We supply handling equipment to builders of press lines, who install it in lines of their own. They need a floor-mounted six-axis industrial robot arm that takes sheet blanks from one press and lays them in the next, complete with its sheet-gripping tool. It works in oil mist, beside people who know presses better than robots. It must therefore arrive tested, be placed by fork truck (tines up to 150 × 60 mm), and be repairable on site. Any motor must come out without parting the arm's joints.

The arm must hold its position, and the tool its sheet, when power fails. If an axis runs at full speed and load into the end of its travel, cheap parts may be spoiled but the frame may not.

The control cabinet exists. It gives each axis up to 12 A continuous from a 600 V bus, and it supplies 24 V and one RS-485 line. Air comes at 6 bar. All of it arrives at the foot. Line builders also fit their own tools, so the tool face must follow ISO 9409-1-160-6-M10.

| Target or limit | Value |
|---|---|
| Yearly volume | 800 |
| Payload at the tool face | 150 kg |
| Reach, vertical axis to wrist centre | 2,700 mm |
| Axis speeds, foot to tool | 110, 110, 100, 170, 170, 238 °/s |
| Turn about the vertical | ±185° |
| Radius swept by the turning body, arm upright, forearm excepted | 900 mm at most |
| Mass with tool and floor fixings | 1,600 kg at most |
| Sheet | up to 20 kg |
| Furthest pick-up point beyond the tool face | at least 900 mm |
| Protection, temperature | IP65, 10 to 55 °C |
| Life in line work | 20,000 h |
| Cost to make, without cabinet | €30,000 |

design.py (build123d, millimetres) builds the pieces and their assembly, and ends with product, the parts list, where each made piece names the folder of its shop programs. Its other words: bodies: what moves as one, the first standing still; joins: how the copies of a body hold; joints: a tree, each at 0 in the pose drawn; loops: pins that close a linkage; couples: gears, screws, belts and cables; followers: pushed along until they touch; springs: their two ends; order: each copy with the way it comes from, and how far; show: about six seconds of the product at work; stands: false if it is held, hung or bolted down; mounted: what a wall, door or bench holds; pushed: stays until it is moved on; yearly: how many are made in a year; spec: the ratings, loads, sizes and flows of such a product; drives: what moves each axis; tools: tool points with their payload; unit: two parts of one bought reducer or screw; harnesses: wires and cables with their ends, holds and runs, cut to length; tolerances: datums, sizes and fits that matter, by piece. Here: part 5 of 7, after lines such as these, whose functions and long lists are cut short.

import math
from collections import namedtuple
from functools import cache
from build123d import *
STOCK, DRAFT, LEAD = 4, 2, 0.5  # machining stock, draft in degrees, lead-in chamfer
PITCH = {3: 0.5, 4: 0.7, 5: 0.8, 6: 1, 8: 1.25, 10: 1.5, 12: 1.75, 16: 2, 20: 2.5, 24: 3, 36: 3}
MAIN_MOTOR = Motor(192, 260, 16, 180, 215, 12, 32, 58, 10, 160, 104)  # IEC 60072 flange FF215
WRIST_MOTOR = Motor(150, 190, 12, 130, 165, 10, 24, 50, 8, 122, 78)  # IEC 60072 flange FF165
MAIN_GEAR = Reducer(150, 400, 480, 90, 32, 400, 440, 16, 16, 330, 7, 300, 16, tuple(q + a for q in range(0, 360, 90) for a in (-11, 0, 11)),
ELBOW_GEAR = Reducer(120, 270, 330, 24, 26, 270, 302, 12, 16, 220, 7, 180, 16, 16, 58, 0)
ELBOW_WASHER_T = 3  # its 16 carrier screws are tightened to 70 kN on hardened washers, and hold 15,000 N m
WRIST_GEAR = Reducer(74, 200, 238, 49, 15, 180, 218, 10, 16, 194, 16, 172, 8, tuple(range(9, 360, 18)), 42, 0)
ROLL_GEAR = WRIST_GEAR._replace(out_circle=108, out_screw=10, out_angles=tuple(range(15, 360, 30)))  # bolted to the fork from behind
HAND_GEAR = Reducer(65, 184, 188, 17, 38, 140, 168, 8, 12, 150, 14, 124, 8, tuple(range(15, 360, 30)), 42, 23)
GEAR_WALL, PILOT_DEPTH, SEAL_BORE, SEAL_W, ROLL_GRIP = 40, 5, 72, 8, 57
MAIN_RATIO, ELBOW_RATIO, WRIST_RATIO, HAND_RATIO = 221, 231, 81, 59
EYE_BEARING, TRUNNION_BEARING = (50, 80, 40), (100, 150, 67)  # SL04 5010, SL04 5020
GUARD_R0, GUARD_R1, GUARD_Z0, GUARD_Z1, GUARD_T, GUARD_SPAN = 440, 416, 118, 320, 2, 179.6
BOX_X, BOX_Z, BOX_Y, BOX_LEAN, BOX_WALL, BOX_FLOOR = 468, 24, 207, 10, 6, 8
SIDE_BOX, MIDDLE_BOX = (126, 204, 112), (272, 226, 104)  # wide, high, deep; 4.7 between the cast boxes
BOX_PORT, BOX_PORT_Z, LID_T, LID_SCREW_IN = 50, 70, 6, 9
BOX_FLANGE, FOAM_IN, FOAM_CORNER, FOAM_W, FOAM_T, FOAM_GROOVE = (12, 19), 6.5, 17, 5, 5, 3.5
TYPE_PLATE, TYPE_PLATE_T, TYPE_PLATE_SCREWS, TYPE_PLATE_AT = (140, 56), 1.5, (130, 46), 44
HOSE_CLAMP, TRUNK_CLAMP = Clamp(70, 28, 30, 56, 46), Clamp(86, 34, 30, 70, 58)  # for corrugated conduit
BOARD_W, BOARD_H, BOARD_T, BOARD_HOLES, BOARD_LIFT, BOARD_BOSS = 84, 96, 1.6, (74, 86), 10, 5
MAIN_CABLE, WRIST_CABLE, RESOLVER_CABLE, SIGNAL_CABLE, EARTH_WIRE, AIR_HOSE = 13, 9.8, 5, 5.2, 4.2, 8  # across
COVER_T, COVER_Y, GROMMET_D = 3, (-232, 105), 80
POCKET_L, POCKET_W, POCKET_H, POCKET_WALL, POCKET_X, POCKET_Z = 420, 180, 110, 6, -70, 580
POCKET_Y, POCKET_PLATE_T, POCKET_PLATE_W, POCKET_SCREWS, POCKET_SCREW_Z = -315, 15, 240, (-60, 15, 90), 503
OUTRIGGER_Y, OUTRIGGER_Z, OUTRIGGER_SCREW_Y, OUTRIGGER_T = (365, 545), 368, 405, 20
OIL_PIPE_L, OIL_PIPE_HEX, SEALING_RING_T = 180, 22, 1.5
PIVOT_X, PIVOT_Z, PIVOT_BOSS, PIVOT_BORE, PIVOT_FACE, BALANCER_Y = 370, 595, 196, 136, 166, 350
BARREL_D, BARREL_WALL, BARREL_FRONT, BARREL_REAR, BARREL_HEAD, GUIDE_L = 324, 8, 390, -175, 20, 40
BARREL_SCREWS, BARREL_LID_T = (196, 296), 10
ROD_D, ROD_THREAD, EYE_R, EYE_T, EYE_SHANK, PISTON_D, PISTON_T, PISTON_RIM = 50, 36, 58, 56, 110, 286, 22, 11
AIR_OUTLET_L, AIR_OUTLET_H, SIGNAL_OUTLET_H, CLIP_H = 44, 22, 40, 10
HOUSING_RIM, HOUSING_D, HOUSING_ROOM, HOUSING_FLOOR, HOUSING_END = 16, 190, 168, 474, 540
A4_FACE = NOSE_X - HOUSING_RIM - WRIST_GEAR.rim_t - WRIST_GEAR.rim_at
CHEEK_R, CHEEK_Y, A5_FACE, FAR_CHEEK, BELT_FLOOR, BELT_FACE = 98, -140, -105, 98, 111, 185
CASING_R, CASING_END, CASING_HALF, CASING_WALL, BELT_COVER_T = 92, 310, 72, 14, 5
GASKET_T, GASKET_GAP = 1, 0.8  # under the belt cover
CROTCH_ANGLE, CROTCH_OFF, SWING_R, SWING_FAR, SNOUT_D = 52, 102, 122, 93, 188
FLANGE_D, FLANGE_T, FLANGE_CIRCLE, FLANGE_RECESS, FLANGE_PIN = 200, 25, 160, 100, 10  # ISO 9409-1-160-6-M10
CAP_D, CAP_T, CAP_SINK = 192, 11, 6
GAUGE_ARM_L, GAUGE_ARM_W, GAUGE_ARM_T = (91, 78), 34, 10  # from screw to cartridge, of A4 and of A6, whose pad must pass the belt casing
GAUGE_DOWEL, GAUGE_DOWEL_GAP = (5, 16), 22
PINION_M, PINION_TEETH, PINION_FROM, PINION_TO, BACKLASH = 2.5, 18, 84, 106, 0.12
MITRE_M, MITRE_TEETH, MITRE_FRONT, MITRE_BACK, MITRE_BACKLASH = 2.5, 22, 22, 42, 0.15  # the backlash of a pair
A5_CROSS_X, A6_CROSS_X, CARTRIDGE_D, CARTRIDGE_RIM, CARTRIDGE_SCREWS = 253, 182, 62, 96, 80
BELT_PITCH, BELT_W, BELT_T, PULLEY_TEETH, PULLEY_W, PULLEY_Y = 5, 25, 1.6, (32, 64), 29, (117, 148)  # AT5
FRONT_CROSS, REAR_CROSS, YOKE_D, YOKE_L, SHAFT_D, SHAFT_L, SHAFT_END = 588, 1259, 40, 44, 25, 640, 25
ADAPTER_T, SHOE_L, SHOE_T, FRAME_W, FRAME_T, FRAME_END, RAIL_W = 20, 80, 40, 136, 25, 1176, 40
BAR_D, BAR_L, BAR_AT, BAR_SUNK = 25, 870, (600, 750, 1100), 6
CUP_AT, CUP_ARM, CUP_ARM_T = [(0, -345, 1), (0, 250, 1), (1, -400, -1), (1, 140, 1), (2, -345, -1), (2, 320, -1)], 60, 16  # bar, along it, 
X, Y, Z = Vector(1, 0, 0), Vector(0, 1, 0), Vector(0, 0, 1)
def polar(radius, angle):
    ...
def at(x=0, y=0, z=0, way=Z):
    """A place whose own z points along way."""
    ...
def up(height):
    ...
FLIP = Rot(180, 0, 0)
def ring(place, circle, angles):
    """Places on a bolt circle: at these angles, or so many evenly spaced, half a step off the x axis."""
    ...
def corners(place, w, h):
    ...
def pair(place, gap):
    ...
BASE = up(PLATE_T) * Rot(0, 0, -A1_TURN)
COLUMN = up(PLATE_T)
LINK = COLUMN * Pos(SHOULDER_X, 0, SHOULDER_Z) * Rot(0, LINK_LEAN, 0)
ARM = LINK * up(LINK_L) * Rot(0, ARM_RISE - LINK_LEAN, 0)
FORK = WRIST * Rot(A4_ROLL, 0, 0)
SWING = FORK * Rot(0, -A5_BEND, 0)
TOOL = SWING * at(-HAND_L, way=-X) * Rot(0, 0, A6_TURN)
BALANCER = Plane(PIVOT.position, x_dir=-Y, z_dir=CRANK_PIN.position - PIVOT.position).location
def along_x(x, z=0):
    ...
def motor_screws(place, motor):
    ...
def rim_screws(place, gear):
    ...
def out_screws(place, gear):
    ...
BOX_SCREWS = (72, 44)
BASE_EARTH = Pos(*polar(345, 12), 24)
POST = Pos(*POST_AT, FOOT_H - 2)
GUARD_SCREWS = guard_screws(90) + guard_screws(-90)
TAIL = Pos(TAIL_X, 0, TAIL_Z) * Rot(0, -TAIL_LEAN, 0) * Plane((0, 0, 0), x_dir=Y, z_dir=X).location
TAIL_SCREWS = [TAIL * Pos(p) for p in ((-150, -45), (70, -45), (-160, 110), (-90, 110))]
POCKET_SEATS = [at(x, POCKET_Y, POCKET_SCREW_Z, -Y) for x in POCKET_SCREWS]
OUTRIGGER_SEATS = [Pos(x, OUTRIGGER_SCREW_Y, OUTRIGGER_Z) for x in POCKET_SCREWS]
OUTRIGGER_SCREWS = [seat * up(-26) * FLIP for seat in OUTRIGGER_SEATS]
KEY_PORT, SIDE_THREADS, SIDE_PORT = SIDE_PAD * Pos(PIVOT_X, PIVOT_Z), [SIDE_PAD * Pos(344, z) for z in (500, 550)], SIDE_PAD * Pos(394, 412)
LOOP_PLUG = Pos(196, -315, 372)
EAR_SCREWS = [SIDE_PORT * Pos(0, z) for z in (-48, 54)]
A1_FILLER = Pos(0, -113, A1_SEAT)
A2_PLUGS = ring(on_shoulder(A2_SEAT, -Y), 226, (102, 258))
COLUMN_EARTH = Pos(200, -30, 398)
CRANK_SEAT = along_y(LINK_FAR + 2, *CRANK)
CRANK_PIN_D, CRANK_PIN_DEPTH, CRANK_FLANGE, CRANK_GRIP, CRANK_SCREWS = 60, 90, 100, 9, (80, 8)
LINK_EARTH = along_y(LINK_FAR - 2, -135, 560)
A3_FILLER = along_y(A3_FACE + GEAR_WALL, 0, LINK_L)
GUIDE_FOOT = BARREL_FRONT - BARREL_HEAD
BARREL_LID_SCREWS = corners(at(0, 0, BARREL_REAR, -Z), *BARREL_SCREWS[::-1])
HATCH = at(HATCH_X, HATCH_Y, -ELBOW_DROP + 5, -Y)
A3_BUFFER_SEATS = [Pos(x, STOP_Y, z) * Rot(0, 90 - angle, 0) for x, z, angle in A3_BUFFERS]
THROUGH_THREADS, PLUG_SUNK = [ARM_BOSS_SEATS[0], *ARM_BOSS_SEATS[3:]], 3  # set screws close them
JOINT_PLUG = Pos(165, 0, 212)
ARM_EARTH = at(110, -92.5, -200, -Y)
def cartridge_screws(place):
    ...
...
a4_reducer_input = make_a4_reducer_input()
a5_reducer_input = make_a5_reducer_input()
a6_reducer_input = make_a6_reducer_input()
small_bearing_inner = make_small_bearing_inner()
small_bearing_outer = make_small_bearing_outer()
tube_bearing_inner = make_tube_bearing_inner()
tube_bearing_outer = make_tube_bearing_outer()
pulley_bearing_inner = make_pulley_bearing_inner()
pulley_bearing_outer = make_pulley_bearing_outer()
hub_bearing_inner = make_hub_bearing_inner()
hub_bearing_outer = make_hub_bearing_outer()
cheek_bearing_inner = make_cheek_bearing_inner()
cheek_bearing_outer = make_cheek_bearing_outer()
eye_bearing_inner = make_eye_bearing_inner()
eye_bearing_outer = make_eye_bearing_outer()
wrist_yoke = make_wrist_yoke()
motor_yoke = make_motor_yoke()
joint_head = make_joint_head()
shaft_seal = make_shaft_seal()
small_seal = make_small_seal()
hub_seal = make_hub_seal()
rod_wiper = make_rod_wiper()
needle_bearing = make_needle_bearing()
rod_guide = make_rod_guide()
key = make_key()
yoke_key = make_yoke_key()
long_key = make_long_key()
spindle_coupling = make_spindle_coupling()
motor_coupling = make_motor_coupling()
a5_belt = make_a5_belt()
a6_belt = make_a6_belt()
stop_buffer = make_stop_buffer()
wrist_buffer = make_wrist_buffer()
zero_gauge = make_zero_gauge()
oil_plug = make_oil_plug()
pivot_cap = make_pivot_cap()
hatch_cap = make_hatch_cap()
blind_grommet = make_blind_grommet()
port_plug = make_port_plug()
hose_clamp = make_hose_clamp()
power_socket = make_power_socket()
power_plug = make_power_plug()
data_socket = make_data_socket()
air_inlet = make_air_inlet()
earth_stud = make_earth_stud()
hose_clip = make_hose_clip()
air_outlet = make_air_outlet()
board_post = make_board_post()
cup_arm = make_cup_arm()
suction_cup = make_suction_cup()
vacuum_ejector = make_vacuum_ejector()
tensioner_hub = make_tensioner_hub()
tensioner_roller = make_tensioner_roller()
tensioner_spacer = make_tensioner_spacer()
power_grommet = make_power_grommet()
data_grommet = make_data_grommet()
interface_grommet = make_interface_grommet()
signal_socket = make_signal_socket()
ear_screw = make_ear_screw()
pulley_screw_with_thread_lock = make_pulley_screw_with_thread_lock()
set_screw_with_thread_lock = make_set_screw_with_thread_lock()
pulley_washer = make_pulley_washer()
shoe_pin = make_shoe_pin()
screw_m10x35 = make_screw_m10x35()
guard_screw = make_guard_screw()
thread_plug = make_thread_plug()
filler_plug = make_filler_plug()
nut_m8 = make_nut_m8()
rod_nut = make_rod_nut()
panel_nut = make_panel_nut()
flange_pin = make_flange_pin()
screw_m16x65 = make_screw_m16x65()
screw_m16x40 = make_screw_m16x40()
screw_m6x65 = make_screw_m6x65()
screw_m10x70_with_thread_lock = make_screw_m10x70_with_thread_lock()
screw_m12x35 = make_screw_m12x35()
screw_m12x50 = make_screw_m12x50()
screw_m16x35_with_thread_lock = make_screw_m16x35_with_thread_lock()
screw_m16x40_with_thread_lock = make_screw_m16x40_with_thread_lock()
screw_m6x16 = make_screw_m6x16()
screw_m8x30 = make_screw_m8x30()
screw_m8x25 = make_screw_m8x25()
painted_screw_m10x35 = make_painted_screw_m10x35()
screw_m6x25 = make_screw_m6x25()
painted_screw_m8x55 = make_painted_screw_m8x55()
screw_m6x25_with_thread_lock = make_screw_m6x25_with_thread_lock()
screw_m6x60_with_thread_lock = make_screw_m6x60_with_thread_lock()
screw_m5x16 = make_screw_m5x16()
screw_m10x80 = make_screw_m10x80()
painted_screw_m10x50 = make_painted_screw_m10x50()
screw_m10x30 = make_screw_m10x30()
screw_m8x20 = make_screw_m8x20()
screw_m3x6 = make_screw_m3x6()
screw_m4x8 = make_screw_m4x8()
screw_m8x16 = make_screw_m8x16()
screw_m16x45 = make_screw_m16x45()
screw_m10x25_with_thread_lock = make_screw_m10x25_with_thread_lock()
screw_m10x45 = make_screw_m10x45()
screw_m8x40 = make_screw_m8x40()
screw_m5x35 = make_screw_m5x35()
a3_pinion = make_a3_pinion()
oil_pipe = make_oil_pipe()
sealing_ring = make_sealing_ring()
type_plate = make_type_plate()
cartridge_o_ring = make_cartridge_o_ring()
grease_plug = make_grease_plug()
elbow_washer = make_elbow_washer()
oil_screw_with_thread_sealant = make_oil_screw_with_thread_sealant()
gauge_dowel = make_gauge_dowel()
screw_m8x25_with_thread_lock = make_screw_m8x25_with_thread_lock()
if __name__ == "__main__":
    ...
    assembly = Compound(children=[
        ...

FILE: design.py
        A1_MOTOR * main_brake,  # Main brake-1
        A1_MOTOR * main_resolver,  # Main resolver-1
        A1_MOTOR * main_rotor,  # Main rotor-1
        A1_MOTOR * FLIP * input_pinion,  # Input pinion-1
        A1_MOTOR * FLIP * up(PINION_TO) * screw_m10x70_with_thread_lock,  # Screw M10x70 with thread lock-1
        *[place * screw_m12x35 for place in motor_screws(A1_MOTOR * up(MAIN_MOTOR.flange), MAIN_MOTOR)],  # Screw M12x35
        COLUMN * A1_FILLER * filler_plug,  # Filler plug-1
        LINK * link_arm,  # Link arm-1
        LINK * CRANK_SEAT * crank_pin,  # Crank pin-1
        *[place * screw_m8x30 for place in ring(LINK * CRANK_SEAT * up(CRANK_GRIP), *CRANK_SCREWS)],  # Screw M8x30
        A2_CASE * main_reducer_case,  # Main reducer case-2
        *[place * main_reducer_bearing for place in main_bearings(A2_CASE, MAIN_GEAR)],  # Main reducer bearing
        A2_CASE * main_reducer_seal,  # Main reducer seal-2
        A2_GEAR * main_reducer_carrier,  # Main reducer carrier-2
        A2_GEAR * main_reducer_input,  # Main reducer input-2
        *[place * screw_m16x40 for place in rim_screws(A2_CASE * up(-MAIN_GEAR.sink - MAIN_GEAR.rim_at), MAIN_GEAR)],  # Screw M16x40
        *[place * screw_m16x65 for place in out_screws(A2_MOTOR, MAIN_GEAR)],  # Screw M16x65
        *[place * sealing_ring for place in [COLUMN * seat for seat in A2_PLUGS]],  # Sealing ring
        *[place * oil_pipe for place in OIL_PIPES],  # Oil pipe
        *[place * oil_plug for place in [pipe * up(OIL_PIPE_L) for pipe in OIL_PIPES]],  # Oil plug
        A2_MOTOR * up(-PILOT_DEPTH - 2 * SEAL_W) * shaft_seal,  # Shaft seal-2
        A2_MOTOR * main_motor,  # Main motor-2
        A2_MOTOR * main_stator,  # Main stator-2
        A2_MOTOR * main_brake,  # Main brake-2
        A2_MOTOR * main_resolver,  # Main resolver-2
        A2_MOTOR * main_rotor,  # Main rotor-2
        A2_MOTOR * FLIP * input_pinion,  # Input pinion-2
        A2_MOTOR * FLIP * up(PINION_TO) * screw_m10x70_with_thread_lock,  # Screw M10x70 with thread lock-2
        *[place * screw_m12x35 for place in motor_screws(A2_MOTOR * up(MAIN_MOTOR.flange), MAIN_MOTOR)],  # Screw M12x35
        ARM * forearm,  # Forearm-1
        *[place * thread_plug for place in [ARM * seat * up(-PLUG_SUNK) for seat in THROUGH_THREADS]],  # Thread plug
        A3_CASE * elbow_reducer_case,  # Elbow reducer case-1
        *[place * elbow_reducer_bearing for place in main_bearings(A3_CASE, ELBOW_GEAR)],  # Elbow reducer bearing
        A3_CASE * elbow_reducer_seal,  # Elbow reducer seal-1
        A3_GEAR * elbow_reducer_carrier,  # Elbow reducer carrier-1
        A3_CASE * elbow_reducer_input,  # Elbow reducer input-1
        *[place * screw_m12x50 for place in rim_screws(A3_CASE * up(-ELBOW_GEAR.rim_at), ELBOW_GEAR)],  # Screw M12x50
        *[place * stop_buffer for place in [ARM * seat for seat in A3_BUFFER_SEATS]],  # Stop buffer
        ARM * JOINT_PLUG * filler_plug,  # Filler plug-2
        *[place * elbow_washer for place in out_screws(A3_GEAR * up(GEAR_WALL), ELBOW_GEAR)],  # Elbow washer
        *[place * screw_m16x65 for place in out_screws(A3_GEAR * up(GEAR_WALL + ELBOW_WASHER_T), ELBOW_GEAR)],  # Screw M16x65
        A3_CASE * up(-ELBOW_GEAR.length) * FLIP * shaft_seal,  # Shaft seal-3
        A3_MOTOR * main_motor,  # Main motor-3
        A3_MOTOR * main_stator,  # Main stator-3
        A3_MOTOR * main_brake,  # Main brake-3
        A3_MOTOR * main_resolver,  # Main resolver-3
        A3_MOTOR * main_rotor,  # Main rotor-3
        A3_MOTOR * FLIP * a3_pinion,  # A3 pinion-1
        A3_MOTOR * FLIP * up(PINION_TO) * screw_m10x70_with_thread_lock,  # Screw M10x70 with thread lock-3
        *[place * screw_m12x35 for place in motor_screws(A3_MOTOR * up(MAIN_MOTOR.flange), MAIN_MOTOR)],  # Screw M12x35
        PISTON * balancer_rod,  # Balancer rod-1
        PISTON * spring_plate,  # Spring plate-1
        PISTON * up(-PISTON_T) * FLIP * rod_nut,  # Rod nut-1
        EYE * rod_eye,  # Rod eye-1
        EYE * up(-EYE_BEARING[2] / 2) * eye_bearing_inner,  # Eye bearing inner-1
        EYE * up(-EYE_BEARING[2] / 2) * eye_bearing_outer,  # Eye bearing outer-1
        BALANCER * balancer_barrel,  # Balancer barrel-1
        BALANCER * up(GUIDE_FOOT) * rod_guide,  # Rod guide-1
        BALANCER * up(GUIDE_FOOT + GUIDE_L) * rod_wiper,  # Rod wiper-1
        PISTON * outer_spring,  # Outer spring-1
        PISTON * middle_spring,  # Middle spring-1
        PISTON * inner_spring,  # Inner spring-1
        BALANCER * up(BARREL_REAR - BARREL_LID_T) * balancer_lid,  # Balancer lid-1
        *[place * screw_m12x35 for place in [BALANCER * seat * up(BARREL_LID_T) for seat in BARREL_LID_SCREWS]],  # Screw M12x35
        LINK * CRANK_SEAT * up(CRANK_END) * eye_retainer,  # Eye retainer-1
        LINK * CRANK_SEAT * up(CRANK_END + RETAINER_T) * screw_m16x35_with_thread_lock,  # Screw M16x35 with thread lock-1
        TRUNNION * trunnion_retainer,  # Trunnion retainer-1
        TRUNNION * up(TRUNNION_RETAINER_T) * screw_m16x40_with_thread_lock,  # Screw M16x40 with thread lock-1
        COLUMN * at(PIVOT_X, 3, PIVOT_Z, -Y) * pivot_cap,  # Pivot cap-1
        COLUMN * LOOP_PLUG * filler_plug,  # Filler plug-3
        LINK * A3_FILLER * filler_plug,  # Filler plug-4
        A5_CROSS * mitre_cartridge,  # Mitre cartridge-1
        A5_CROSS * up(PULLEY_BEARING_Y) * pulley_bearing_inner,  # Pulley bearing inner-1
        A5_CROSS * up(PULLEY_BEARING_Y) * pulley_bearing_outer,  # Pulley bearing outer-1
        A5_CROSS_SHAFT * cross_shaft,  # Cross shaft-1
        A5_CROSS * up(MITRE_BACK) * small_bearing_inner,  # Small bearing inner-1
        A5_CROSS * up(MITRE_BACK) * small_bearing_outer,  # Small bearing outer-1
        A5_CROSS_SHAFT * CROSS_SHAFT_KEYS[0].at * key,  # Key-1
        A5_CROSS_SHAFT * CROSS_SHAFT_KEYS[1].at * long_key,  # Long key-1
        A5_CROSS_SHAFT * mitre_gear,  # Mitre gear-1
        A6_CROSS * mitre_cartridge,  # Mitre cartridge-2
        *[place * cartridge_o_ring for place in [axis * up(sum(CARTRIDGE_GROOVE[1:]) / 2) for axis in (A5_CROSS, A6_CROSS)]],  # Cartridge O-ring
        *[place * small_seal for place in [axis * up(CROSS_SEAL_Y) for axis in (A5_CROSS, A6_CROSS)]],  # Small seal
        A6_CROSS * up(PULLEY_BEARING_Y) * pulley_bearing_inner,  # Pulley bearing inner-2
        A6_CROSS * up(PULLEY_BEARING_Y) * pulley_bearing_outer,  # Pulley bearing outer-2
        A6_CROSS * cross_shaft,  # Cross shaft-2
        A6_CROSS * up(MITRE_BACK) * small_bearing_inner,  # Small bearing inner-2
        A6_CROSS * up(MITRE_BACK) * small_bearing_outer,  # Small bearing outer-2
        A6_CROSS * CROSS_SHAFT_KEYS[0].at * key,  # Key-2
        A6_CROSS * CROSS_SHAFT_KEYS[1].at * long_key,  # Long key-2
        A6_CROSS * mitre_gear,  # Mitre gear-2
        SWING * SNOUT_CARTRIDGE * mitre_cartridge,  # Mitre cartridge-3
        SWING * SNOUT_CARTRIDGE * up(PULLEY_BEARING_Y) * pulley_bearing_inner,  # Pulley bearing inner-3
        SWING * SNOUT_CARTRIDGE * up(PULLEY_BEARING_Y) * pulley_bearing_outer,  # Pulley bearing outer-3
        SNOUT_AXIS * cross_shaft,  # Cross shaft-3
        SWING * SNOUT_CARTRIDGE * up(MITRE_BACK) * small_bearing_inner,  # Small bearing inner-3
        SWING * SNOUT_CARTRIDGE * up(MITRE_BACK) * small_bearing_outer,  # Small bearing outer-3
        SNOUT_AXIS * CROSS_SHAFT_KEYS[0].at * key,  # Key-3
        SNOUT_AXIS * CROSS_SHAFT_KEYS[1].at * long_key,  # Long key-3
        SNOUT_AXIS * mitre_gear,  # Mitre gear-3
        FORK_AXIS * a6_spindle,  # A6 spindle-1
        FORK_AXIS * A6_SPINDLE_KEYS[0].at * key,  # Key-4
        FORK_AXIS * up(A6_CROSS_X) * mitre_gear,  # Mitre gear-4
        FORK_AXIS * neck_sleeve,  # Neck sleeve-1
        FORK_AXIS * up(NECK_START) * tube_bearing_inner,  # Tube bearing inner-1
        FORK_AXIS * up(NECK_START) * tube_bearing_outer,  # Tube bearing outer-1
        WRIST_AXIS * a5_tube,  # A5 tube-1
        WRIST_AXIS * up(TUBE_START) * needle_bearing,  # Needle bearing-1
        WRIST_AXIS * A5_TUBE_KEYS[0].at * key,  # Key-5
        WRIST_AXIS * up(A5_CROSS_X) * hollow_mitre_gear,  # Hollow mitre gear-1
        SWING_AXIS * trunnion_sleeve,  # Trunnion sleeve-1
        SWING_AXIS * up(FAR_CHEEK) * cheek_bearing_inner,  # Cheek bearing inner-1
        SWING_AXIS * up(FAR_CHEEK) * cheek_bearing_outer,  # Cheek bearing outer-1
        SWING_AXIS * up(HUB_BEARING_Y) * hub_bearing_inner,  # Hub bearing inner-1
        SWING_AXIS * up(HUB_BEARING_Y) * hub_bearing_outer,  # Hub bearing outer-1
        SWING_AXIS * hollow_shaft,  # Hollow shaft-1
        SWING_AXIS * up(MITRE_BACK) * tube_bearing_inner,  # Tube bearing inner-2
        SWING_AXIS * up(MITRE_BACK) * tube_bearing_outer,  # Tube bearing outer-2
        SWING_AXIS * up(HUB_SEAL_Y) * hub_seal,  # Hub seal-1
        SWING_AXIS * HOLLOW_SHAFT_KEYS[0].at * key,  # Key-6
        SWING_AXIS * HOLLOW_SHAFT_KEYS[1].at * key,  # Key-7
        SWING_AXIS * hollow_mitre_gear,  # Hollow mitre gear-2
        SWING * swing_body,  # Swing body-1
        SWING * NOTCH_PIN_SEAT * notch_pin,  # Notch pin-1
        SWING * SNOUT_CARTRIDGE * up(BELT_FLOOR - SHIM_T) * mitre_shim,  # Mitre shim-1
        *[place * screw_m6x16 for place in cartridge_screws(SWING * SNOUT_CARTRIDGE * up(PULLEY_Y[0]))],  # Screw M6x16
        A6_CASE * a6_reducer_case,  # A6 reducer case-1
        *[place * a6_reducer_bearing for place in main_bearings(A6_CASE, HAND_GEAR)],  # A6 reducer bearing
        A6_CASE * a6_reducer_seal,  # A6 reducer seal-1
        A6_GEAR * a6_reducer_carrier,  # A6 reducer carrier-1
        A6_CASE * a6_reducer_input,  # A6 reducer input-1
        *[place * screw_m8x30 for place in rim_screws(A6_CASE * up(-HAND_GEAR.sink - HAND_GEAR.rim_at), HAND_GEAR)],  # Screw M8x30
        TOOL * tool_flange,  # Tool flange-1
        *[place * screw_m8x25 for place in out_screws(TOOL * up(-FLANGE_SINK), HAND_GEAR)],  # Screw M8x25
        TOOL * Pos(FLANGE_CIRCLE / 2, 0, -11) * flange_pin,  # Flange pin-1
        A5_CASE * a5_reducer_case,  # A5 reducer case-1
        *[place * wrist_reducer_bearing for place in main_bearings(A5_CASE, WRIST_GEAR)],  # Wrist reducer bearing
        A5_CASE * wrist_reducer_seal,  # Wrist reducer seal-1
        A5_GEAR * a5_reducer_carrier,  # A5 reducer carrier-1
        A5_GEAR * a5_reducer_input,  # A5 reducer input-1
        *[place * painted_screw_m10x35 for place in [SWING * seat * up(WRIST_GEAR.rim_t) for seat in A5_CASE_SCREWS]],  # Painted screw M10x35
        BEND_AXIS * a5_spindle,  # A5 spindle-1
        BEND_AXIS * A5_SPINDLE_KEYS[0].at * long_key,  # Long key-4
        SWING_AXIS * a6_pulley,  # A6 pulley-1
        SWING_AXIS * up(PULLEY_Y[0]) * pulley_rim,  # Pulley rim-1
        BEND_AXIS * up(PULLEY_Y[0] + (PULLEY_W - BELT_W) / 2) * a6_belt,  # A6 belt-1
        SWING_AXIS * up(PULLEY_Y[0] + PULLEY_W - RIM_T) * pulley_rim,  # Pulley rim-2
        BEND_AXIS * a5_pulley,  # A5 pulley-1
        BEND_AXIS * up(PULLEY_Y[1]) * pulley_rim,  # Pulley rim-3
        BEND_AXIS * up(PULLEY_Y[1] + (PULLEY_W - BELT_W) / 2) * a5_belt,  # A5 belt-1
        BEND_AXIS * up(PULLEY_Y[1] + PULLEY_W - RIM_T) * pulley_rim,  # Pulley rim-4
        BEND_AXIS * up(PULLEY_END - 1) * pulley_washer,  # Pulley washer-1
        BEND_AXIS * up(PULLEY_END - 1 + PULLEY_WASHER_T) * pulley_screw_with_thread_lock,  # Pulley screw with thread lock-1
        WRIST_AXIS * wrist_input_housing,  # Wrist input housing-1
        *[place * oil_screw_with_thread_sealant for place in [WRIST_AXIS * port * up(-LEAD) for port in SPUR_PORTS]],  # Oil screw with thread sealant
        *[place * small_seal for place in [axis * up(REAR_SEAL_X) for axis in (A4_PINION_AXIS, A5_PINION_AXIS, WRIST_AXIS)]],  # Small seal
        WRIST_AXIS * up(HOUSING_FLOOR) * tube_bearing_inner,  # Tube bearing inner-3
        WRIST_AXIS * up(HOUSING_FLOOR) * tube_bearing_outer,  # Tube bearing outer-3

        A4_PINION_AXIS * up(HOUSING_FLOOR) * pulley_bearing_inner,  # Pulley bearing inner-4
        A4_PINION_AXIS * up(HOUSING_FLOOR) * pulley_bearing_outer,  # Pulley bearing outer-4
        A4_PINION_AXIS * pinion_shaft,  # Pinion shaft-1
        A4_PINION_AXIS * up(REAR_BEARING_X) * small_bearing_inner,  # Small bearing inner-4
        A4_PINION_AXIS * up(REAR_BEARING_X) * small_bearing_outer,  # Small bearing outer-4
        A4_PINION_AXIS * PINION_SHAFT_KEYS[0].at * key,  # Key-8
        A4_PINION_AXIS * PINION_SHAFT_KEYS[1].at * yoke_key,  # Yoke key-1
        A4_PINION_AXIS * a4_pinion,  # A4 pinion-1
        A5_PINION_AXIS * up(HOUSING_FLOOR) * pulley_bearing_inner,  # Pulley bearing inner-5
        A5_PINION_AXIS * up(HOUSING_FLOOR) * pulley_bearing_outer,  # Pulley bearing outer-5
        A5_PINION_AXIS * pinion_shaft,  # Pinion shaft-2
        A5_PINION_AXIS * up(REAR_BEARING_X) * small_bearing_inner,  # Small bearing inner-5
        A5_PINION_AXIS * up(REAR_BEARING_X) * small_bearing_outer,  # Small bearing outer-5
        A5_PINION_AXIS * PINION_SHAFT_KEYS[0].at * key,  # Key-9
        A5_PINION_AXIS * PINION_SHAFT_KEYS[1].at * yoke_key,  # Yoke key-2
        A5_PINION_AXIS * a5_pinion,  # A5 pinion-1
        FORK * wrist_fork,  # Wrist fork-1
        FORK * A5_BUFFERS[0] * wrist_buffer,  # Wrist buffer-1
        FORK * A5_BUFFERS[1] * wrist_buffer,  # Wrist buffer-2
        A5_CROSS * up(BELT_FLOOR - SHIM_T) * mitre_shim,  # Mitre shim-2
        *[place * screw_m6x16 for place in cartridge_screws(A5_CROSS * up(PULLEY_Y[0]))],  # Screw M6x16
        A6_CROSS * up(BELT_FLOOR - SHIM_T) * mitre_shim,  # Mitre shim-3
        *[place * screw_m6x16 for place in cartridge_screws(A6_CROSS * up(PULLEY_Y[0]))],  # Screw M6x16
        *[place * screw_m6x25 for place in [SWING * seat * up(SLEEVE_END - 7 - SWING_FAR) for seat in TRUNNION_SCREWS]],  # Screw M6x25
        FORK * at(0, CHEEK_Y, 0, -Y) * wrist_cap,  # Wrist cap-1
        *[place * painted_screw_m8x55 for place in out_screws(A5_GEAR * up(CHEEK_T + CAP_T - CAP_SINK), WRIST_GEAR)],  # Painted screw M8x55
        A6_CROSS * small_pulley,  # Small pulley-1
        A6_TENSIONER * tensioner_hub,  # Tensioner hub-1
        A6_ROLLER * tensioner_roller,  # Tensioner roller-1
        A6_TENSIONER * up(TENSIONER_GRIP) * screw_m6x25_with_thread_lock,  # Screw M6x25 with thread lock-1
        FORK * TENSIONER_SEATS[1] * tensioner_spacer,  # Tensioner spacer-1
        BEND_AXIS * A5_SPINDLE_KEYS[1].at * yoke_key,  # Yoke key-3
        A5_CROSS_SHAFT * up(PULLEY_Y[0] + PULLEY_END) * FLIP * small_pulley,  # Small pulley-2
        A5_TENSIONER * tensioner_hub,  # Tensioner hub-2
        A5_ROLLER * tensioner_roller,  # Tensioner roller-2
        A5_TENSIONER * up(TENSIONER_GRIP) * screw_m6x60_with_thread_lock,  # Screw M6x60 with thread lock-1
        BEND_AXIS * up(BELT_FACE) * belt_cover_gasket,  # Belt cover gasket-1
        BEND_AXIS * up(BELT_FACE + GASKET_GAP) * belt_cover,  # Belt cover-1
        *[place * screw_m5x16 for place in [BEND_AXIS * Pos(*p, BELT_FACE + GASKET_GAP + BELT_COVER_T) for p in BELT_COVER_SCREWS]],  # Screw M5x16
        A4_CASE * a4_reducer_case,  # A4 reducer case-1
        *[place * wrist_reducer_bearing for place in main_bearings(A4_CASE, WRIST_GEAR)],  # Wrist reducer bearing
        A4_CASE * wrist_reducer_seal,  # Wrist reducer seal-2
        A4_GEAR * a4_reducer_carrier,  # A4 reducer carrier-1
        A4_CASE * a4_reducer_input,  # A4 reducer input-1
        *[place * screw_m10x80 for place in out_screws(FORK_AXIS * up(A4_FACE + ROLL_GRIP), ROLL_GEAR)],  # Screw M10x80
        WRIST_AXIS * a4_wheel,  # A4 wheel-1
        WRIST_AXIS * A5_TUBE_KEYS[1].at * key,  # Key-10
        WRIST_AXIS * a5_wheel,  # A5 wheel-1
        WRIST_AXIS * up(REAR_BEARING_X) * small_bearing_inner,  # Small bearing inner-6
        WRIST_AXIS * up(REAR_BEARING_X) * small_bearing_outer,  # Small bearing outer-6
        BEND_AXIS * up(SPINDLE_BEARING_Y) * small_bearing_inner,  # Small bearing inner-7
        SWING_AXIS * up(SPINDLE_BEARING_Y) * small_bearing_outer,  # Small bearing outer-7
        FORK_AXIS * A6_SPINDLE_KEYS[1].at * yoke_key,  # Yoke key-4
        *[place * painted_screw_m10x50 for place in WRIST_SCREWS],  # Painted screw M10x50
        A6_SHAFT * drive_shaft,  # Drive shaft-1
        A6_SHAFT * DRIVE_SHAFT_KEYS[0].at * key,  # Key-11
        A6_SHAFT * DRIVE_SHAFT_KEYS[1].at * key,  # Key-12
        A6_SHAFT * spindle_coupling,  # Spindle coupling-1
        A6_SHAFT * up(SHAFT_L) * motor_coupling,  # Motor coupling-1
        A4_CARDAN * CARDAN_SHAFT * drive_shaft,  # Drive shaft-2
        A4_CARDAN * CARDAN_SHAFT * DRIVE_SHAFT_KEYS[0].at * key,  # Key-13
        A4_CARDAN * CARDAN_SHAFT * DRIVE_SHAFT_KEYS[1].at * key,  # Key-14
        A4_CARDAN * joint_head,  # Joint head-1
        A4_PINION_AXIS * up(FRONT_CROSS) * FLIP * wrist_yoke,  # Wrist yoke-1
        A4_CARDAN * up(CARDAN_L) * FLIP * joint_head,  # Joint head-2
        MOTOR_YOKES[0] * motor_yoke,  # Motor yoke-1
        A5_CARDAN * CARDAN_SHAFT * drive_shaft,  # Drive shaft-3
        A5_CARDAN * CARDAN_SHAFT * DRIVE_SHAFT_KEYS[0].at * key,  # Key-15
        A5_CARDAN * CARDAN_SHAFT * DRIVE_SHAFT_KEYS[1].at * key,  # Key-16
        A5_CARDAN * joint_head,  # Joint head-3
        A5_PINION_AXIS * up(FRONT_CROSS) * FLIP * wrist_yoke,  # Wrist yoke-2
        A5_CARDAN * up(CARDAN_L) * FLIP * joint_head,  # Joint head-4
        MOTOR_YOKES[1] * motor_yoke,  # Motor yoke-2
        *[place * set_screw_with_thread_lock for place in SET_SCREWS],  # Set screw with thread lock
        A4_MOTOR * wrist_motor,  # Wrist motor-1
        A4_MOTOR * wrist_stator,  # Wrist stator-1
        A4_MOTOR * wrist_brake,  # Wrist brake-1
        A4_MOTOR * wrist_resolver,  # Wrist resolver-1
        A4_MOTOR * wrist_rotor,  # Wrist rotor-1
        *[place * screw_m10x30 for place in motor_screws(A4_MOTOR * up(WRIST_MOTOR.flange), WRIST_MOTOR)],  # Screw M10x30
        A5_MOTOR * wrist_motor,  # Wrist motor-2
        A5_MOTOR * wrist_stator,  # Wrist stator-2
        A5_MOTOR * wrist_brake,  # Wrist brake-2
        A5_MOTOR * wrist_resolver,  # Wrist resolver-2
        A5_MOTOR * wrist_rotor,  # Wrist rotor-2
        *[place * screw_m10x30 for place in motor_screws(A5_MOTOR * up(WRIST_MOTOR.flange), WRIST_MOTOR)],  # Screw M10x30
        A6_MOTOR * wrist_motor,  # Wrist motor-3
        A6_MOTOR * wrist_stator,  # Wrist stator-3
        A6_MOTOR * wrist_brake,  # Wrist brake-3
        A6_MOTOR * wrist_resolver,  # Wrist resolver-3
        FORK_AXIS * up(MOTOR_X) * wrist_rotor,  # Wrist rotor-3
        *[place * screw_m10x30 for place in motor_screws(A6_MOTOR * up(WRIST_MOTOR.flange), WRIST_MOTOR)],  # Screw M10x30
        HOSE_CLIP * hose_clip,  # Hose clip-1
        AIR_OUTLET * air_outlet,  # Air outlet-1
        ARM * HATCH * hatch_cap,  # Hatch cap-1
        FORK * FORK_DRAIN * oil_plug,  # Oil plug-3
        FORK * FORK_PLUG * oil_plug,  # Oil plug-4
        SWING * SWING_PLUG * grease_plug,  # Grease plug-1
        HOSE_CLAMPS[2] * hose_clamp,  # Hose clamp-5
        HOSE_CLAMPS[2] * up(2 * HOSE_CLAMP.high) * FLIP * hose_clamp,  # Hose clamp-6
        *[place * screw_m6x65 for place in pair(HOSE_CLAMPS[2] * up(2 * HOSE_CLAMP.high), HOSE_CLAMP.gap)],  # Screw M6x65
        HOSE_CLAMPS[3] * hose_clamp,  # Hose clamp-7
        HOSE_CLAMPS[3] * up(2 * HOSE_CLAMP.high) * FLIP * hose_clamp,  # Hose clamp-8
        *[place * screw_m6x65 for place in pair(HOSE_CLAMPS[3] * up(2 * HOSE_CLAMP.high), HOSE_CLAMP.gap)],  # Screw M6x65
        HOSE_CLAMPS[4] * hose_clamp,  # Hose clamp-9
        HOSE_CLAMPS[4] * up(2 * HOSE_CLAMP.high) * FLIP * hose_clamp,  # Hose clamp-10
        *[place * screw_m6x65 for place in pair(HOSE_CLAMPS[4] * up(2 * HOSE_CLAMP.high), HOSE_CLAMP.gap)],  # Screw M6x65
        HOSE_CLAMPS[5] * hose_clamp,  # Hose clamp-11
        HOSE_CLAMPS[5] * up(2 * HOSE_CLAMP.high) * FLIP * hose_clamp,  # Hose clamp-12
        *[place * screw_m6x65 for place in pair(HOSE_CLAMPS[5] * up(2 * HOSE_CLAMP.high), HOSE_CLAMP.gap)],  # Screw M6x65
        COLUMN * COLUMN_EARTH * earth_stud,  # Earth stud-1
        ARM * ARM_EARTH * earth_stud,  # Earth stud-2
        BASE * BASE_EARTH * earth_stud,  # Earth stud-3
        LINK * LINK_EARTH * earth_stud,  # Earth stud-4
        POWER_BOX * BOX_EARTH * earth_stud,  # Earth stud-5
        BASE * POST * gauge_post,  # Gauge post-1
        GAUGE_ARMS[0] * gauge_arm,  # Gauge arm-1
        GAUGE_ARMS[1] * short_gauge_arm,  # Short gauge arm-1
        *[place * gauge_dowel for place in [p for arm in GAUGE_ARMS for p in pair(arm * up(-GAUGE_DOWEL[1] / 2), GAUGE_DOWEL_GAP)]],  # Gauge dowel
        *[place * screw_m8x25_with_thread_lock for place in [arm * up(GAUGE_ARM_T) for arm in GAUGE_ARMS]],  # Screw M8x25 with thread lock
        *[place * zero_gauge for place in GAUGES],  # Zero gauge
        *[place * connection_box for place in [POWER_BOX, DATA_BOX]],  # Connection box
        INTERFACE_BOX * interface_box,  # Interface box-1
        *[place * screw_m8x20 for place in [p for box in (POWER_BOX, DATA_BOX, INTERFACE_BOX) for p in corners(box * up(BOX_FLOOR), *BOX_SCREWS)]],  # Screw M8x20
        POWER_BOX * power_grommet,  # Power grommet-1
        DATA_BOX * data_grommet,  # Data grommet-1
        INTERFACE_BOX * interface_grommet,  # Interface grommet-1
        *[place * board_post for place in corners(DATA_BOX * BOARD_SEAT, *BOARD_HOLES)],  # Board post
        BOARD * resolver_board,  # Resolver board-1
        *[place * screw_m3x6 for place in corners(BOARD * up(BOARD_T), *BOARD_HOLES)],  # Screw M3x6
        INTERFACE_BOX * TYPE_PLATE_SEAT * type_plate,  # Type plate-1
        *[place * screw_m3x6 for place in corners(INTERFACE_BOX * TYPE_PLATE_SEAT * up(TYPE_PLATE_T), *TYPE_PLATE_SCREWS)],  # Screw M3x6
        POWER_LID * power_lid,  # Power lid-1
        POWER_LID * POWER_SOCKET * up(LID_T) * power_socket,  # Power socket-1
        *[place * screw_m4x8 for place in corners(POWER_LID * POWER_SOCKET * up(LID_T + 4), *POWER_SCREWS)],  # Screw M4x8
        DATA_LID * data_lid,  # Data lid-1
        DATA_LID * DATA_SOCKET * up(LID_T) * data_socket,  # Data socket-1
        DATA_LID * DATA_SOCKET * FLIP * panel_nut,  # Panel nut-1
        INTERFACE_LID * interface_plate,  # Interface plate-1
        INTERFACE_LID * AIR_INLET * up(LID_T) * air_inlet,  # Air inlet-1
        INTERFACE_LID * AIR_INLET * FLIP * panel_nut,  # Panel nut-2
        INTERFACE_LID * SIGNAL_SOCKET * up(LID_T) * signal_socket,  # Signal socket-1
        INTERFACE_LID * SIGNAL_SOCKET * FLIP * panel_nut,  # Panel nut-3
        *[place * port_plug for place in [INTERFACE_LID * port * up(LID_T) for port in SPARE_PORTS]],  # Port plug
        POWER_LID * up(-FOAM_GROOVE) * box_gasket,  # Box gasket-1
        *[place * screw_m5x16 for place in [POWER_LID * p * up(LID_T) for p in lid_screws(SIDE_BOX)]],  # Screw M5x16
        DATA_LID * up(-FOAM_GROOVE) * box_gasket,  # Box gasket-2
        *[place * screw_m5x16 for place in [DATA_LID * p * up(LID_T) for p in lid_screws(SIDE_BOX)]],  # Screw M5x16
        INTERFACE_LID * up(-FOAM_GROOVE) * interface_gasket,  # Interface gasket-1
        *[place * screw_m5x16 for place in [INTERFACE_LID * p * up(LID_T) for p in lid_screws(MIDDLE_BOX)]],  # Screw M5x16
        POWER_LID * POWER_SOCKET * up(LID_T) * power_plug,  # Power plug-1
        BASE * Rot(0, 0, 90) * cable_guard,  # Cable guard-1
        BASE * Rot(0, 0, -90) * cable_guard,  # Cable guard-2
        *[place * guard_screw for place in [BASE * seat * up(GUARD_T) for seat in GUARD_SCREWS]],  # Guard screw
        COLUMN * TAIL * slot_cover,  # Slot cover-1
        COLUMN * SIDE_PORT * up(COVER_T) * blind_grommet,  # Blind grommet-1
        *[place * ear_screw for place in [COLUMN * seat * up(COVER_T) for seat in EAR_SCREWS]],  # Ear screw
        *[place * screw_m8x16 for place in [COLUMN * seat * up(COVER_T) for seat in TAIL_SCREWS]],  # Screw M8x16
        COLUMN * POCKET_SEATS[1] * pocket_plate,  # Pocket plate-1
        COLUMN * Pos(POCKET_X, POCKET_Y - POCKET_PLATE_T - POCKET_W / 2, POCKET_Z) * fork_pocket,  # Fork pocket-1
        *[place * screw_m16x40 for place in [COLUMN * seat * up(POCKET_PLATE_T) for seat in POCKET_SEATS]],  # Screw M16x40
        COLUMN * OUTRIGGER_SEATS[1] * pocket_outrigger,  # Pocket outrigger-1
        COLUMN * Pos(POCKET_X, OUTRIGGER_Y[1] + POCKET_W / 2, POCKET_Z) * fork_pocket,  # Fork pocket-2
        *[place * screw_m16x45 for place in [COLUMN * seat for seat in OUTRIGGER_SCREWS]],  # Screw M16x45
        TOOL * boom_adapter,  # Boom adapter-1
        TOOL * boom_shoe,  # Boom shoe-1
        *[place * shoe_pin for place in [TOOL * seat * up(-10) for seat in SHOE_PINS]],  # Shoe pin
        *[place * screw_m10x25_with_thread_lock for place in [TOOL * seat for seat in SHOE_SCREWS]],  # Screw M10x25 with thread lock
        TOOL * boom_frame,  # Boom frame-1
        *[place * screw_m10x45 for place in [TOOL * seat for seat in ROOT_SCREWS]],  # Screw M10x45
        *[place * cross_bar for place in BARS],  # Cross bar
        *[place * screw_m8x40 for place in BAR_SCREWS],  # Screw M8x40
        *[place * cup_arm for place in CUP_ARMS],  # Cup arm
        *[place * screw_m5x16 for place in [arm * CUP_CLAMP for arm in CUP_ARMS]],  # Screw M5x16
        *[place * suction_cup for place in CUPS],  # Suction cup
        *[place * nut_m8 for place in [cup * up(-16) * FLIP for cup in CUPS]],  # Nut M8
        TOOL * EJECTOR * vacuum_ejector,  # Vacuum ejector-1
        *[place * screw_m5x35 for place in [TOOL * EJECTOR * up(EJECTOR_SIZE[2]) * p for p in EJECTOR_SCREWS]],  # Screw M5x35
        *[place * screw_m10x35 for place in BOOM_SCREWS],  # Screw M10x35
        WRIST_AXIS * up(HOUSING_END) * bearing_plate,  # Bearing plate-1
        *[place * screw_m5x16 for place in corners(WRIST_AXIS * up(HOUSING_END + BEARING_PLATE_T), *BEARING_PLATE_SCREWS)],  # Screw M5x16
    ])


# ================================================================ product
ORANGE, BLACK = "#ee7220 paint", "#1d1e20 paint"
IRON, CAST_ALLOY, BAR_ALLOY, SHEET_ALLOY = "ductile iron", "aluminium A356", "aluminium 6061-T6", "aluminium 5052-H32"
MILD, C45, SHAFT_STEEL, GEAR_STEEL = "mild steel S235", "steel C45", "alloy steel 42CrMo4", "case-hardening steel 16MnCr5"
FREE_CUTTING, SEAL_FOAM = "free-cutting steel 11SMnPb30", "foam"
# A servo is named by its torque at standstill, its rated power and its top speed.
MAIN_SERVO = "AC servo motor 27 N m, 4.9 kW, 600 V, 4500 rpm, with resolver and 24 V holding brake 36 N m"
WRIST_SERVO = "AC servo motor 10 N m, 2.5 kW, 600 V, 6000 rpm, with resolver and 24 V holding brake 12 N m"
MAIN_REDUCER = f"cycloidal reducer {MAIN_RATIO}:1, 7000 N m, with angular-contact main bearings"
ELBOW_REDUCER = f"cycloidal reducer {ELBOW_RATIO}:1, 4900 N m, with angular-contact main bearings"
WRIST_REDUCER = f"cycloidal reducer {WRIST_RATIO}:1, 1200 N m, with angular-contact main bearings"
HAND_REDUCER = f"cycloidal reducer {HAND_RATIO}:1, 700 N m, with angular-contact main bearings"
TENSIONER = "eccentric belt tension roller 40x27 on needles"
UNIVERSAL_JOINT = "plunging universal joint with needle rollers, 40 mm"


def made(folder, material, finish, **more):
    return {"folder": folder, "material": material, "finish": finish, **more}


def unit(name, finish, grams, **more):
    return {"bought": name, "finish": finish, "grams": grams, **more}


def point(place, x=0, y=0, z=0):
    return [round(v, 4) for v in (place * Pos(x, y, z)).position]


def heading(place, length=1, way=Z):
    return [round(v * length, 7) for v in (place * Pos(way)).position - place.position]


def male(d, z0, z1, pitch=0):
    return {"male": True, "d": d, "pitch": pitch or PITCH[d], "from": [0, 0, z0], "to": [0, 0, z1]}


def female(place, d, depth, pitch=0):
    return {"male": False, "d": d, "pitch": pitch or PITCH[d], "from": point(place), "to": point(place, z=-depth)}


def carrier_threads(gear):
    return [female(place, gear.out_screw, out_thread(gear)) for place in out_screws(Pos(), gear)]


def copies(name, first, last):
    return [f"{name}-{k}" for k in range(first, last + 1)]


def put(names, place=None, travel=0):
    """A step of the order: the copies come in along the place's z, from the side that travel's sign gives."""
    return {"put": names, "from": heading(place, math.copysign(1, travel)), "travel": abs(travel)} if travel else {"put": names}


def from_the_side(name, first, seats, length):
    """Steps for a ring of screws that are brought in from outside the ring, and then driven."""
    middle = sum((seat.position for seat in seats), Vector()) / len(seats)
    return [{"put": [f"{name}-{k}"], "path": [heading(seat, length), point(Pos((seat.position - middle) * 1.5))]} for k, seat in enumerate(seats, first)]


CRUSH_TUBES = [*copies("A1 crush tube", 1, 2), *copies("A2 crush tube", 1, 2)]


def crush_stop(k):
    seat = STOP_SEATS[k - 1]
    return {"group": f"stop {k}", "steps": [put([CRUSH_TUBES[k - 1]]), put([f"Crush cap-{k}"], seat, 10), put([f"Stop pad-{k}"], seat, 15)]}


def hinge(name, on, moves, place, limits=None, now=0):
    joint = {"name": name, "type": "hinge", "on": on, "moves": moves, "at": point(place), "axis": heading(place)}
    return {**joint, "range": [limit - now for limit in limits]} if limits else joint


def shaft(name, on, place):
    return hinge(name, on, name, place)


def closing_pin(first, second, place):
    return {"between": [first, second], "at": point(place), "axis": heading(place)}


def drive(joint, kind, number, rated, peak, speed, **more):
    return {"joint": joint, "by": [f"{kind} stator-{number}", f"{kind} rotor-{number}"], "rated": rated, "peak": peak, "speed": speed, "brake": True, **more}


def move(seconds, *angles):
    return {"move": {f"A{k}": angle for k, angle in enumerate(angles, 1)}, "seconds": seconds}


# ---------------------------------------------------------------- wiring
# The cabinet stands apart. Its rails reach the robot at the base:
#   600 V drive outputs, U V W and PE for each axis (A1 to A3 12 A, A4 to A6 7 A), on the power socket X30
#   24 V brake outputs, 1.2 A for each axis, on the same socket; the emergency stop cuts drives and brakes in the cabinet
#   24 V 0.4 A and RS-485 for the resolver board, on the data socket X31
#   a protective earth of its own, from the first-make terminals of X30 to studs on its box, the base, the column, the link arm and the forearm
#   6 bar air, and 24 V 0.3 A with three signals for the ejector's valves and vacuum switch, on the interface plate
# Each motor has one screened power and brake cable from X30, and one screened resolver and temperature cable from J1 to J6 of the board.
# The screens end in the shells of the M23 plugs, and lie bare in the conductive grommets of the boxes.
DATA_NETS = ("+24V", "GND", "BUS_A", "BUS_B")
TOOL_CORES = [[net, str(k), str(k), colour, 0.3] for k, (net, colour) in
              enumerate(zip(("TOOL 24V", "SUCTION OFF", "TOOL 0V", "PART HELD", "BLOW OFF"), ("brown", "white", "blue", "black", "grey")), 1)]
X30_GROUPS, X30_EARTHS = [(0, -48), (9, -25), (-9, -25), (9, -38), (-9, -38), (0, -13)], [(14, -52), (0, 50)]  # the contacts of A1 to A6, and the two earth terminals
MOTORS = [(A1_MOTOR, MAIN_MOTOR), (A2_MOTOR, MAIN_MOTOR), (A3_MOTOR, MAIN_MOTOR), (A4_MOTOR, WRIST_MOTOR), (A5_MOTOR, WRIST_MOTOR), (A6_MOTOR, WRIST_MOTOR)]


def resolver_nets(axis):
    return "EXCP", "EXCN", f"SIN{axis}", "MID", f"COS{axis}", "MID", f"TEMP{axis}", "GND"


def end(copy, kind, place, **more):
    return {"on": copy, "by": kind, "at": point(place), "out": heading(place), "row": heading(place, way=X), **more}


def earth_end(copy, frame, seat, out):
    return {"on": copy, "by": "ring M6", "at": point(frame * seat, z=EARTH_COLLAR), "out": heading(frame, way=out), "row": heading(frame * seat)}


def clamped(copy, place, clamp=HOSE_CLAMP):
    return {"by": copy, "at": point(place, z=clamp.high), "along": heading(place, way=Y)}


def through(box, hole):
    """The way through one hole of a box's grommet, into the base."""
    return way(box * hole[0], (0, 0, BOX_FLOOR + 8), (0, 0, -10))


def breakout(frame, where, along, **more):
    return {**more, "at": point(frame, *where), "along": heading(frame, way=Vector(along).normalized())}


def way(frame, *points):
    return [point(frame, *p) for p in points]


def round_a1(*points):
    return [point(BASE, *polar(radius, angle), z) for radius, angle, z in points]


def motor_ends():
    return {f"{kind}{axis}": end(f"Main motor-{axis}" if axis < 4 else f"Wrist motor-{axis - 3}", plug, place * socket, keyed="by length and label")
            for axis, (place, motor) in enumerate(MOTORS, 1) for kind, plug, socket in zip(("XM", "XP"), ("M23 6", "M23 12"), motor_sockets(motor))}


def motor_cables(axis):
    size, d, amps = (4, MAIN_CABLE, 12) if axis < 4 else (1.5, WRIST_CABLE, 7)
    power = zip(("U", "V", "PE", "BRAKE+", "BRAKE-", "W"), ("brown", "black", "green-yellow", "red", "blue", "grey"), (amps, amps, 0, 1.2, 1.2, amps))
    signals = zip(resolver_nets(axis), ("white", "brown", "green", "yellow", "grey", "pink", "blue", "red"))
    return [{"kind": f"6x{size} screened robot cable", "d": d, "from": f"X30 A{axis}", "to": f"XM{axis}",
             "cores": [[f"A{axis} {net}", str(k), str(k), colour, load] for k, (net, colour, load) in enumerate(power, 1)]},
            {"kind": "8x0.14 screened robot cable", "d": RESOLVER_CABLE, "from": f"J{axis}", "to": f"XP{axis}",
             "cores": [[net, str(k), str(k), colour, 0.03] for k, (net, colour) in enumerate(signals, 1)]}]


def air_hose(first, second):
    return {"kind": "black PU hose", "d": AIR_HOSE, "from": first, "to": second}


def signal_cable(first, second):
    return {"kind": "5x0.25 robot cable", "d": SIGNAL_CABLE, "from": first, "to": second, "cores": TOOL_CORES}


def round_the_wrist(before, after, off):
    return ["arm", before, *way(ARM * Pos(0, -off), (-430, -200, 30), (-600, -400, -50), (-770, -450, -100), (-940, -300, -80)), "cap",
            after, *way(FORK * Pos(-off, 0), (-170, -150, 60), (-280, 0, -20), (-120, 190, -220)), "ejector"]


def into_the_floor(place):
    return {"by": "open", "at": [*point(place)[:2], 0], "out": [0, 0, 1]}


X30, X31 = POWER_LID * POWER_SOCKET * up(LID_T), DATA_LID * DATA_SOCKET * up(LID_T + DATA_SOCKET_L)
HOOD_GLAND, X30_BACK = X30 * GLAND * up(GLAND_L), X30 * up(-LID_T - 2)
EJECTOR_PORTS = [TOOL * EJECTOR * at(x, -EJECTOR_SIZE[1] / 2, EJECTOR_SIZE[2] / 2, -Y) for x in (-9, 9)]
HARNESSES = [
    {"name": "Cable set", "after": "Screw M3x6-1",
     "ends": {**{f"X30 A{axis}": end("Power socket-1", "lead", X30_BACK * Pos(spot) * FLIP, pitch=1.5)  # crimp contacts in the insert
                 for axis, spot in enumerate(X30_GROUPS, 1)},
              "X30 PE": end("Power socket-1", "ferrule", X30_BACK * Pos(X30_EARTHS[0]) * FLIP), **motor_ends(),
              **{f"J{axis}": {"board": "Resolver board-1", "ref": f"J{axis}", "keyed": "by length and label"} for axis in range(1, 7)},
              "PE1": earth_end("Earth stud-1", COLUMN, COLUMN_EARTH, -Y), "PE2": earth_end("Earth stud-2", ARM, ARM_EARTH, X),
              "PE3": earth_end("Earth stud-3", BASE, BASE_EARTH, -Y), "PE4": earth_end("Earth stud-4", LINK, LINK_EARTH, Z),
              "signals": end("Signal socket-1", "solder", INTERFACE_LID * SIGNAL_SOCKET * up(LID_T - 18) * FLIP, pitch=2.5),
              "signal outlet": end("Air outlet-1", "M12 5", AIR_OUTLET * along_x(AIR_OUTLET_L / 2, SIGNAL_OUTLET_H)),
              "air": end("Air inlet-1", "fitting", INTERFACE_LID * AIR_INLET * up(LID_T - 18) * FLIP),
              "air outlet": end("Air outlet-1", "fitting", AIR_OUTLET * along_x(AIR_OUTLET_L / 2, AIR_OUTLET_H))},

     "holds": {"power": breakout(POWER_BOX, (0, 0, -150), -Z), "data": breakout(DATA_BOX, (0, 0, -75), -Z), "tub": breakout(BASE, (*polar(310, -22), 72), (*polar(1, -112), 0)),
               "trunk": breakout(BASE, (*polar(335, -62), 66), (*polar(1, -145), 0)),
               "base": clamped("Trunk clamp-1", TRUNK_CLAMPS[0], TRUNK_CLAMP), "table": clamped("Trunk clamp-3", TRUNK_CLAMPS[1], TRUNK_CLAMP),
               "slot": breakout(COLUMN, (358, -30, 362), (-0.15, 0.7, 0.7)), "bowl": breakout(COLUMN, (190, -130, 445), (-0.7, -0.7, 0)),
               "table rear": clamped("Hose clamp-1", HOSE_CLAMPS[0]), "table front": clamped("Hose clamp-2", HOSE_CLAMPS[1]),
               "link low": clamped("Hose clamp-5", HOSE_CLAMPS[2]), "link high": clamped("Hose clamp-7", HOSE_CLAMPS[3]),
               "arm top": clamped("Hose clamp-9", HOSE_CLAMPS[4]), "arm side": clamped("Hose clamp-11", HOSE_CLAMPS[5]),
               "elbow": breakout(ARM, (-40, -165, 132), (1, 0, 0))},
     "runs": [*([name, 285, *through(POWER_BOX, hole), "power"] for name, hole in zip([*(f"X30 A{axis}" for axis in range(1, 7)), "X30 PE"], POWER_HOLES)),
              {"via": ["power", 195, "trunk"], "cover": "ties"}, ["PE3", 200, "tub"],
              *([f"J{axis}", 245 + 40 * (axis % 2), *way(DATA_BOX, (12 * ((axis - 1) // 2 - 1), 60, 70 + 12 * (axis % 2))), *through(DATA_BOX, hole), "data"]
                for axis, hole in enumerate(DATA_HOLES, 1)),
              {"via": ["data", 420, *round_a1((320, 28, 70), (285, 0, 70)), "tub"], "cover": "sleeve"},
              ["air", 425, *through(INTERFACE_BOX, INTERFACE_HOLES[0]), *way(BASE, (400, -10, BOX_PORT_Z)), "tub"],
              ["signals", 420, *through(INTERFACE_BOX, INTERFACE_HOLES[1]), *way(BASE, (400, 10, BOX_PORT_Z)), "tub"],
              {"via": ["tub", 235, "trunk", 146, "base"], "cover": "sleeve"}, {"via": ["table", 170, "slot"], "cover": "sleeve"},
              {"via": ["base", 2600, *round_a1((378, -120, 58), (386, -150, 58), (386, -180, 58), (386, -210, 180), (380, -180, 298), (375, -150, 298), (370, -120, 298), (365, -80, 298),
                                               (360, -40, 298), (360, -5, 300)), "table"], "cover": "conduit 44"},
              {"via": ["slot", 295, *way(COLUMN, (300, 0, 440)), "bowl"], "cover": "ties"},
              ["bowl", 250, *way(COLUMN, (125, -185, 510)), "XM1"], ["bowl", 295, *way(COLUMN, (120, -190, 560)), "XP1"], ["bowl", 230, *way(COLUMN, (170, -175, 420)), "PE1"],
              ["bowl", 625, *way(COLUMN, (0, -182, 430), (-190, -182, 470), (-230, -182, 580)), "XM2"],
              ["bowl", 630, *way(COLUMN, (0, -200, 430), (-190, -215, 470), (-230, -232, 580)), "XP2"],
              {"via": ["slot", 401, *way(COLUMN, (325, 112, 438)), "table rear", 287, "table front",
                       1150, *way(COLUMN, (-380, 350, 510), (-490, 370, 760), (-420, 350, 1010)), "link low", 305, "link high",
                       1150, *way(LINK, (-30, 400, 1000), (-130, 380, 1300), (-250, 200, 1380)), "arm top", 305, "elbow", 374, *way(ARM, (130, -155, 85)), "arm side"],
               "cover": "conduit 35"},
              ["elbow", 440, *way(ARM, (20, -200, 160), (-80, -200, 170), (-190, -140, 75)), "air outlet"],
              ["elbow", 410, *way(ARM, (20, -215, 160), (-80, -215, 165), (-160, -160, 80)), "signal outlet"], ["link high", 205, "PE4"],
              ["arm side", 325, *way(ARM, (150, -215, -200)), "XM3"], ["arm side", 380, *way(ARM, (150, -245, -220)), "XP3"],
              ["arm side", 550, *way(ARM, (200, -190, -190), (215, -220, -40), (225, -130, 60)), "XM4"],
              ["arm side", 530, *way(ARM, (190, -175, -175), (200, -200, -40), (235, -120, 110)), "XP4"],
              ["arm side", 180, "XM5"], ["arm side", 220, "XP5"], ["arm side", 165, "PE2"],
              ["arm side", 390, *way(ARM, (215, -185, -190), (235, -190, -100)), "XM6"], ["arm side", 325, *way(ARM, (215, -160, -170), (240, -150, -60)), "XP6"]],
     "cables": [*(cable for axis in range(1, 7) for cable in motor_cables(axis)), air_hose("air", "air outlet"), signal_cable("signals", "signal outlet")],
     "wires": [["PE", a, b, "4 mm2 flex green-yellow"] for a, b in (("X30 PE.1", "PE3.1"), ("PE3.1", "PE1.1"), ("PE1.1", "PE4.1"), ("PE4.1", "PE2.1"))]},
    {"name": "Box earth", "after": "Screw M3x6-1",
     "ends": {"X30 PE": end("Power socket-1", "ferrule", X30_BACK * Pos(X30_EARTHS[1]) * FLIP), "PE5": earth_end("Earth stud-5", POWER_BOX, BOX_EARTH, -Y)},
     "runs": [["X30 PE", 150, *way(POWER_BOX, (20, 70, 45)), "PE5"]], "wires": [["PE", "X30 PE.1", "PE5.1", "4 mm2 flex green-yellow"]]},
    {"name": "Data lead", "after": "Screw M3x6-1",
     "ends": {"X31": end("Data socket-1", "solder", DATA_LID * DATA_SOCKET * up(LID_T - 18) * FLIP, pitch=3), "J7": {"board": "Resolver board-1", "ref": "J7"}},
     "runs": [{"via": ["X31", 170, *way(DATA_BOX, (-32, 48, 62)), "J7"], "cover": "twisted"}],
     "wires": [[net, f"X31.{k}", f"J7.{k}", f"AWG24 {colour}", 0.4] for k, (net, colour) in enumerate(zip(DATA_NETS, ("red", "black", "white", "green")), 1)]},
    {"name": "Tool air line",  # it and the signal line hang with slack for the wrist's whole range
     "ends": {"arm": end("Air outlet-1", "fitting", AIR_OUTLET * at(-AIR_OUTLET_L / 2, 0, AIR_OUTLET_H, -X)), "ejector": end("Vacuum ejector-1", "fitting", EJECTOR_PORTS[0])},
     "holds": {"cap": breakout(HOSE_CLIP, (0, 0, CLIP_H), X, by="Hose clip-1")}, "runs": [round_the_wrist(1330, 1000, 0)], "cables": [air_hose("arm", "ejector")]},
    {"name": "Tool signal line",
     "ends": {"arm": end("Air outlet-1", "M12 5", AIR_OUTLET * at(-AIR_OUTLET_L / 2, 0, SIGNAL_OUTLET_H, -X)), "ejector": end("Vacuum ejector-1", "M12 5", EJECTOR_PORTS[1])},
     "holds": {"cap": breakout(HOSE_CLIP, (0, 0, 2 * CLIP_H), X, by="Hose clip-1")}, "runs": [round_the_wrist(1330, 1060, 12)], "cables": [signal_cable("arm", "ejector")]},
    {"name": "Vacuum hoses",
     "ends": {"ejector": end("Vacuum ejector-1", "fitting", TOOL * EJECTOR * along_x(EJECTOR_SIZE[0] / 2, EJECTOR_SIZE[2] / 2) * Rot(0, 0, 90), pitch=7),
              **{f"cup {k}": end(f"Suction cup-{k}", "fitting", cup * up(-28) * FLIP) for k, cup in enumerate(CUPS, 1)}},
     "holds": {f"tie {k}": breakout(TOOL, (FRAME_W / 2 - RAIL_W - off, 0, z), Z, tie="Boom frame-1") for k, (z, off) in enumerate(((275, 9), (525, 9), (675, 7.5), (1025, 6)))},
     "runs": [{"via": ["ejector", 145, "tie 0", 260, "tie 1"], "cover": "ties"}, ["tie 1", 155, "tie 2", 370, *way(TOOL, (15, 24, 820)), "tie 3"],
              *([f"tie {bar + 1}", length, *way(TOOL, (math.copysign(14, x), -30, BAR_AT[bar] + 34), (x / 2, -90, BAR_AT[bar] + 80)), f"cup {k}"]
                for k, ((bar, x, _), length) in enumerate(zip(CUP_AT, (520, 420, 600, 330, 550, 520)), 1))],
     "cables": [{"kind": "black PU hose", "d": 6, "from": "ejector", "to": f"cup {k}"} for k in range(1, 7)]},
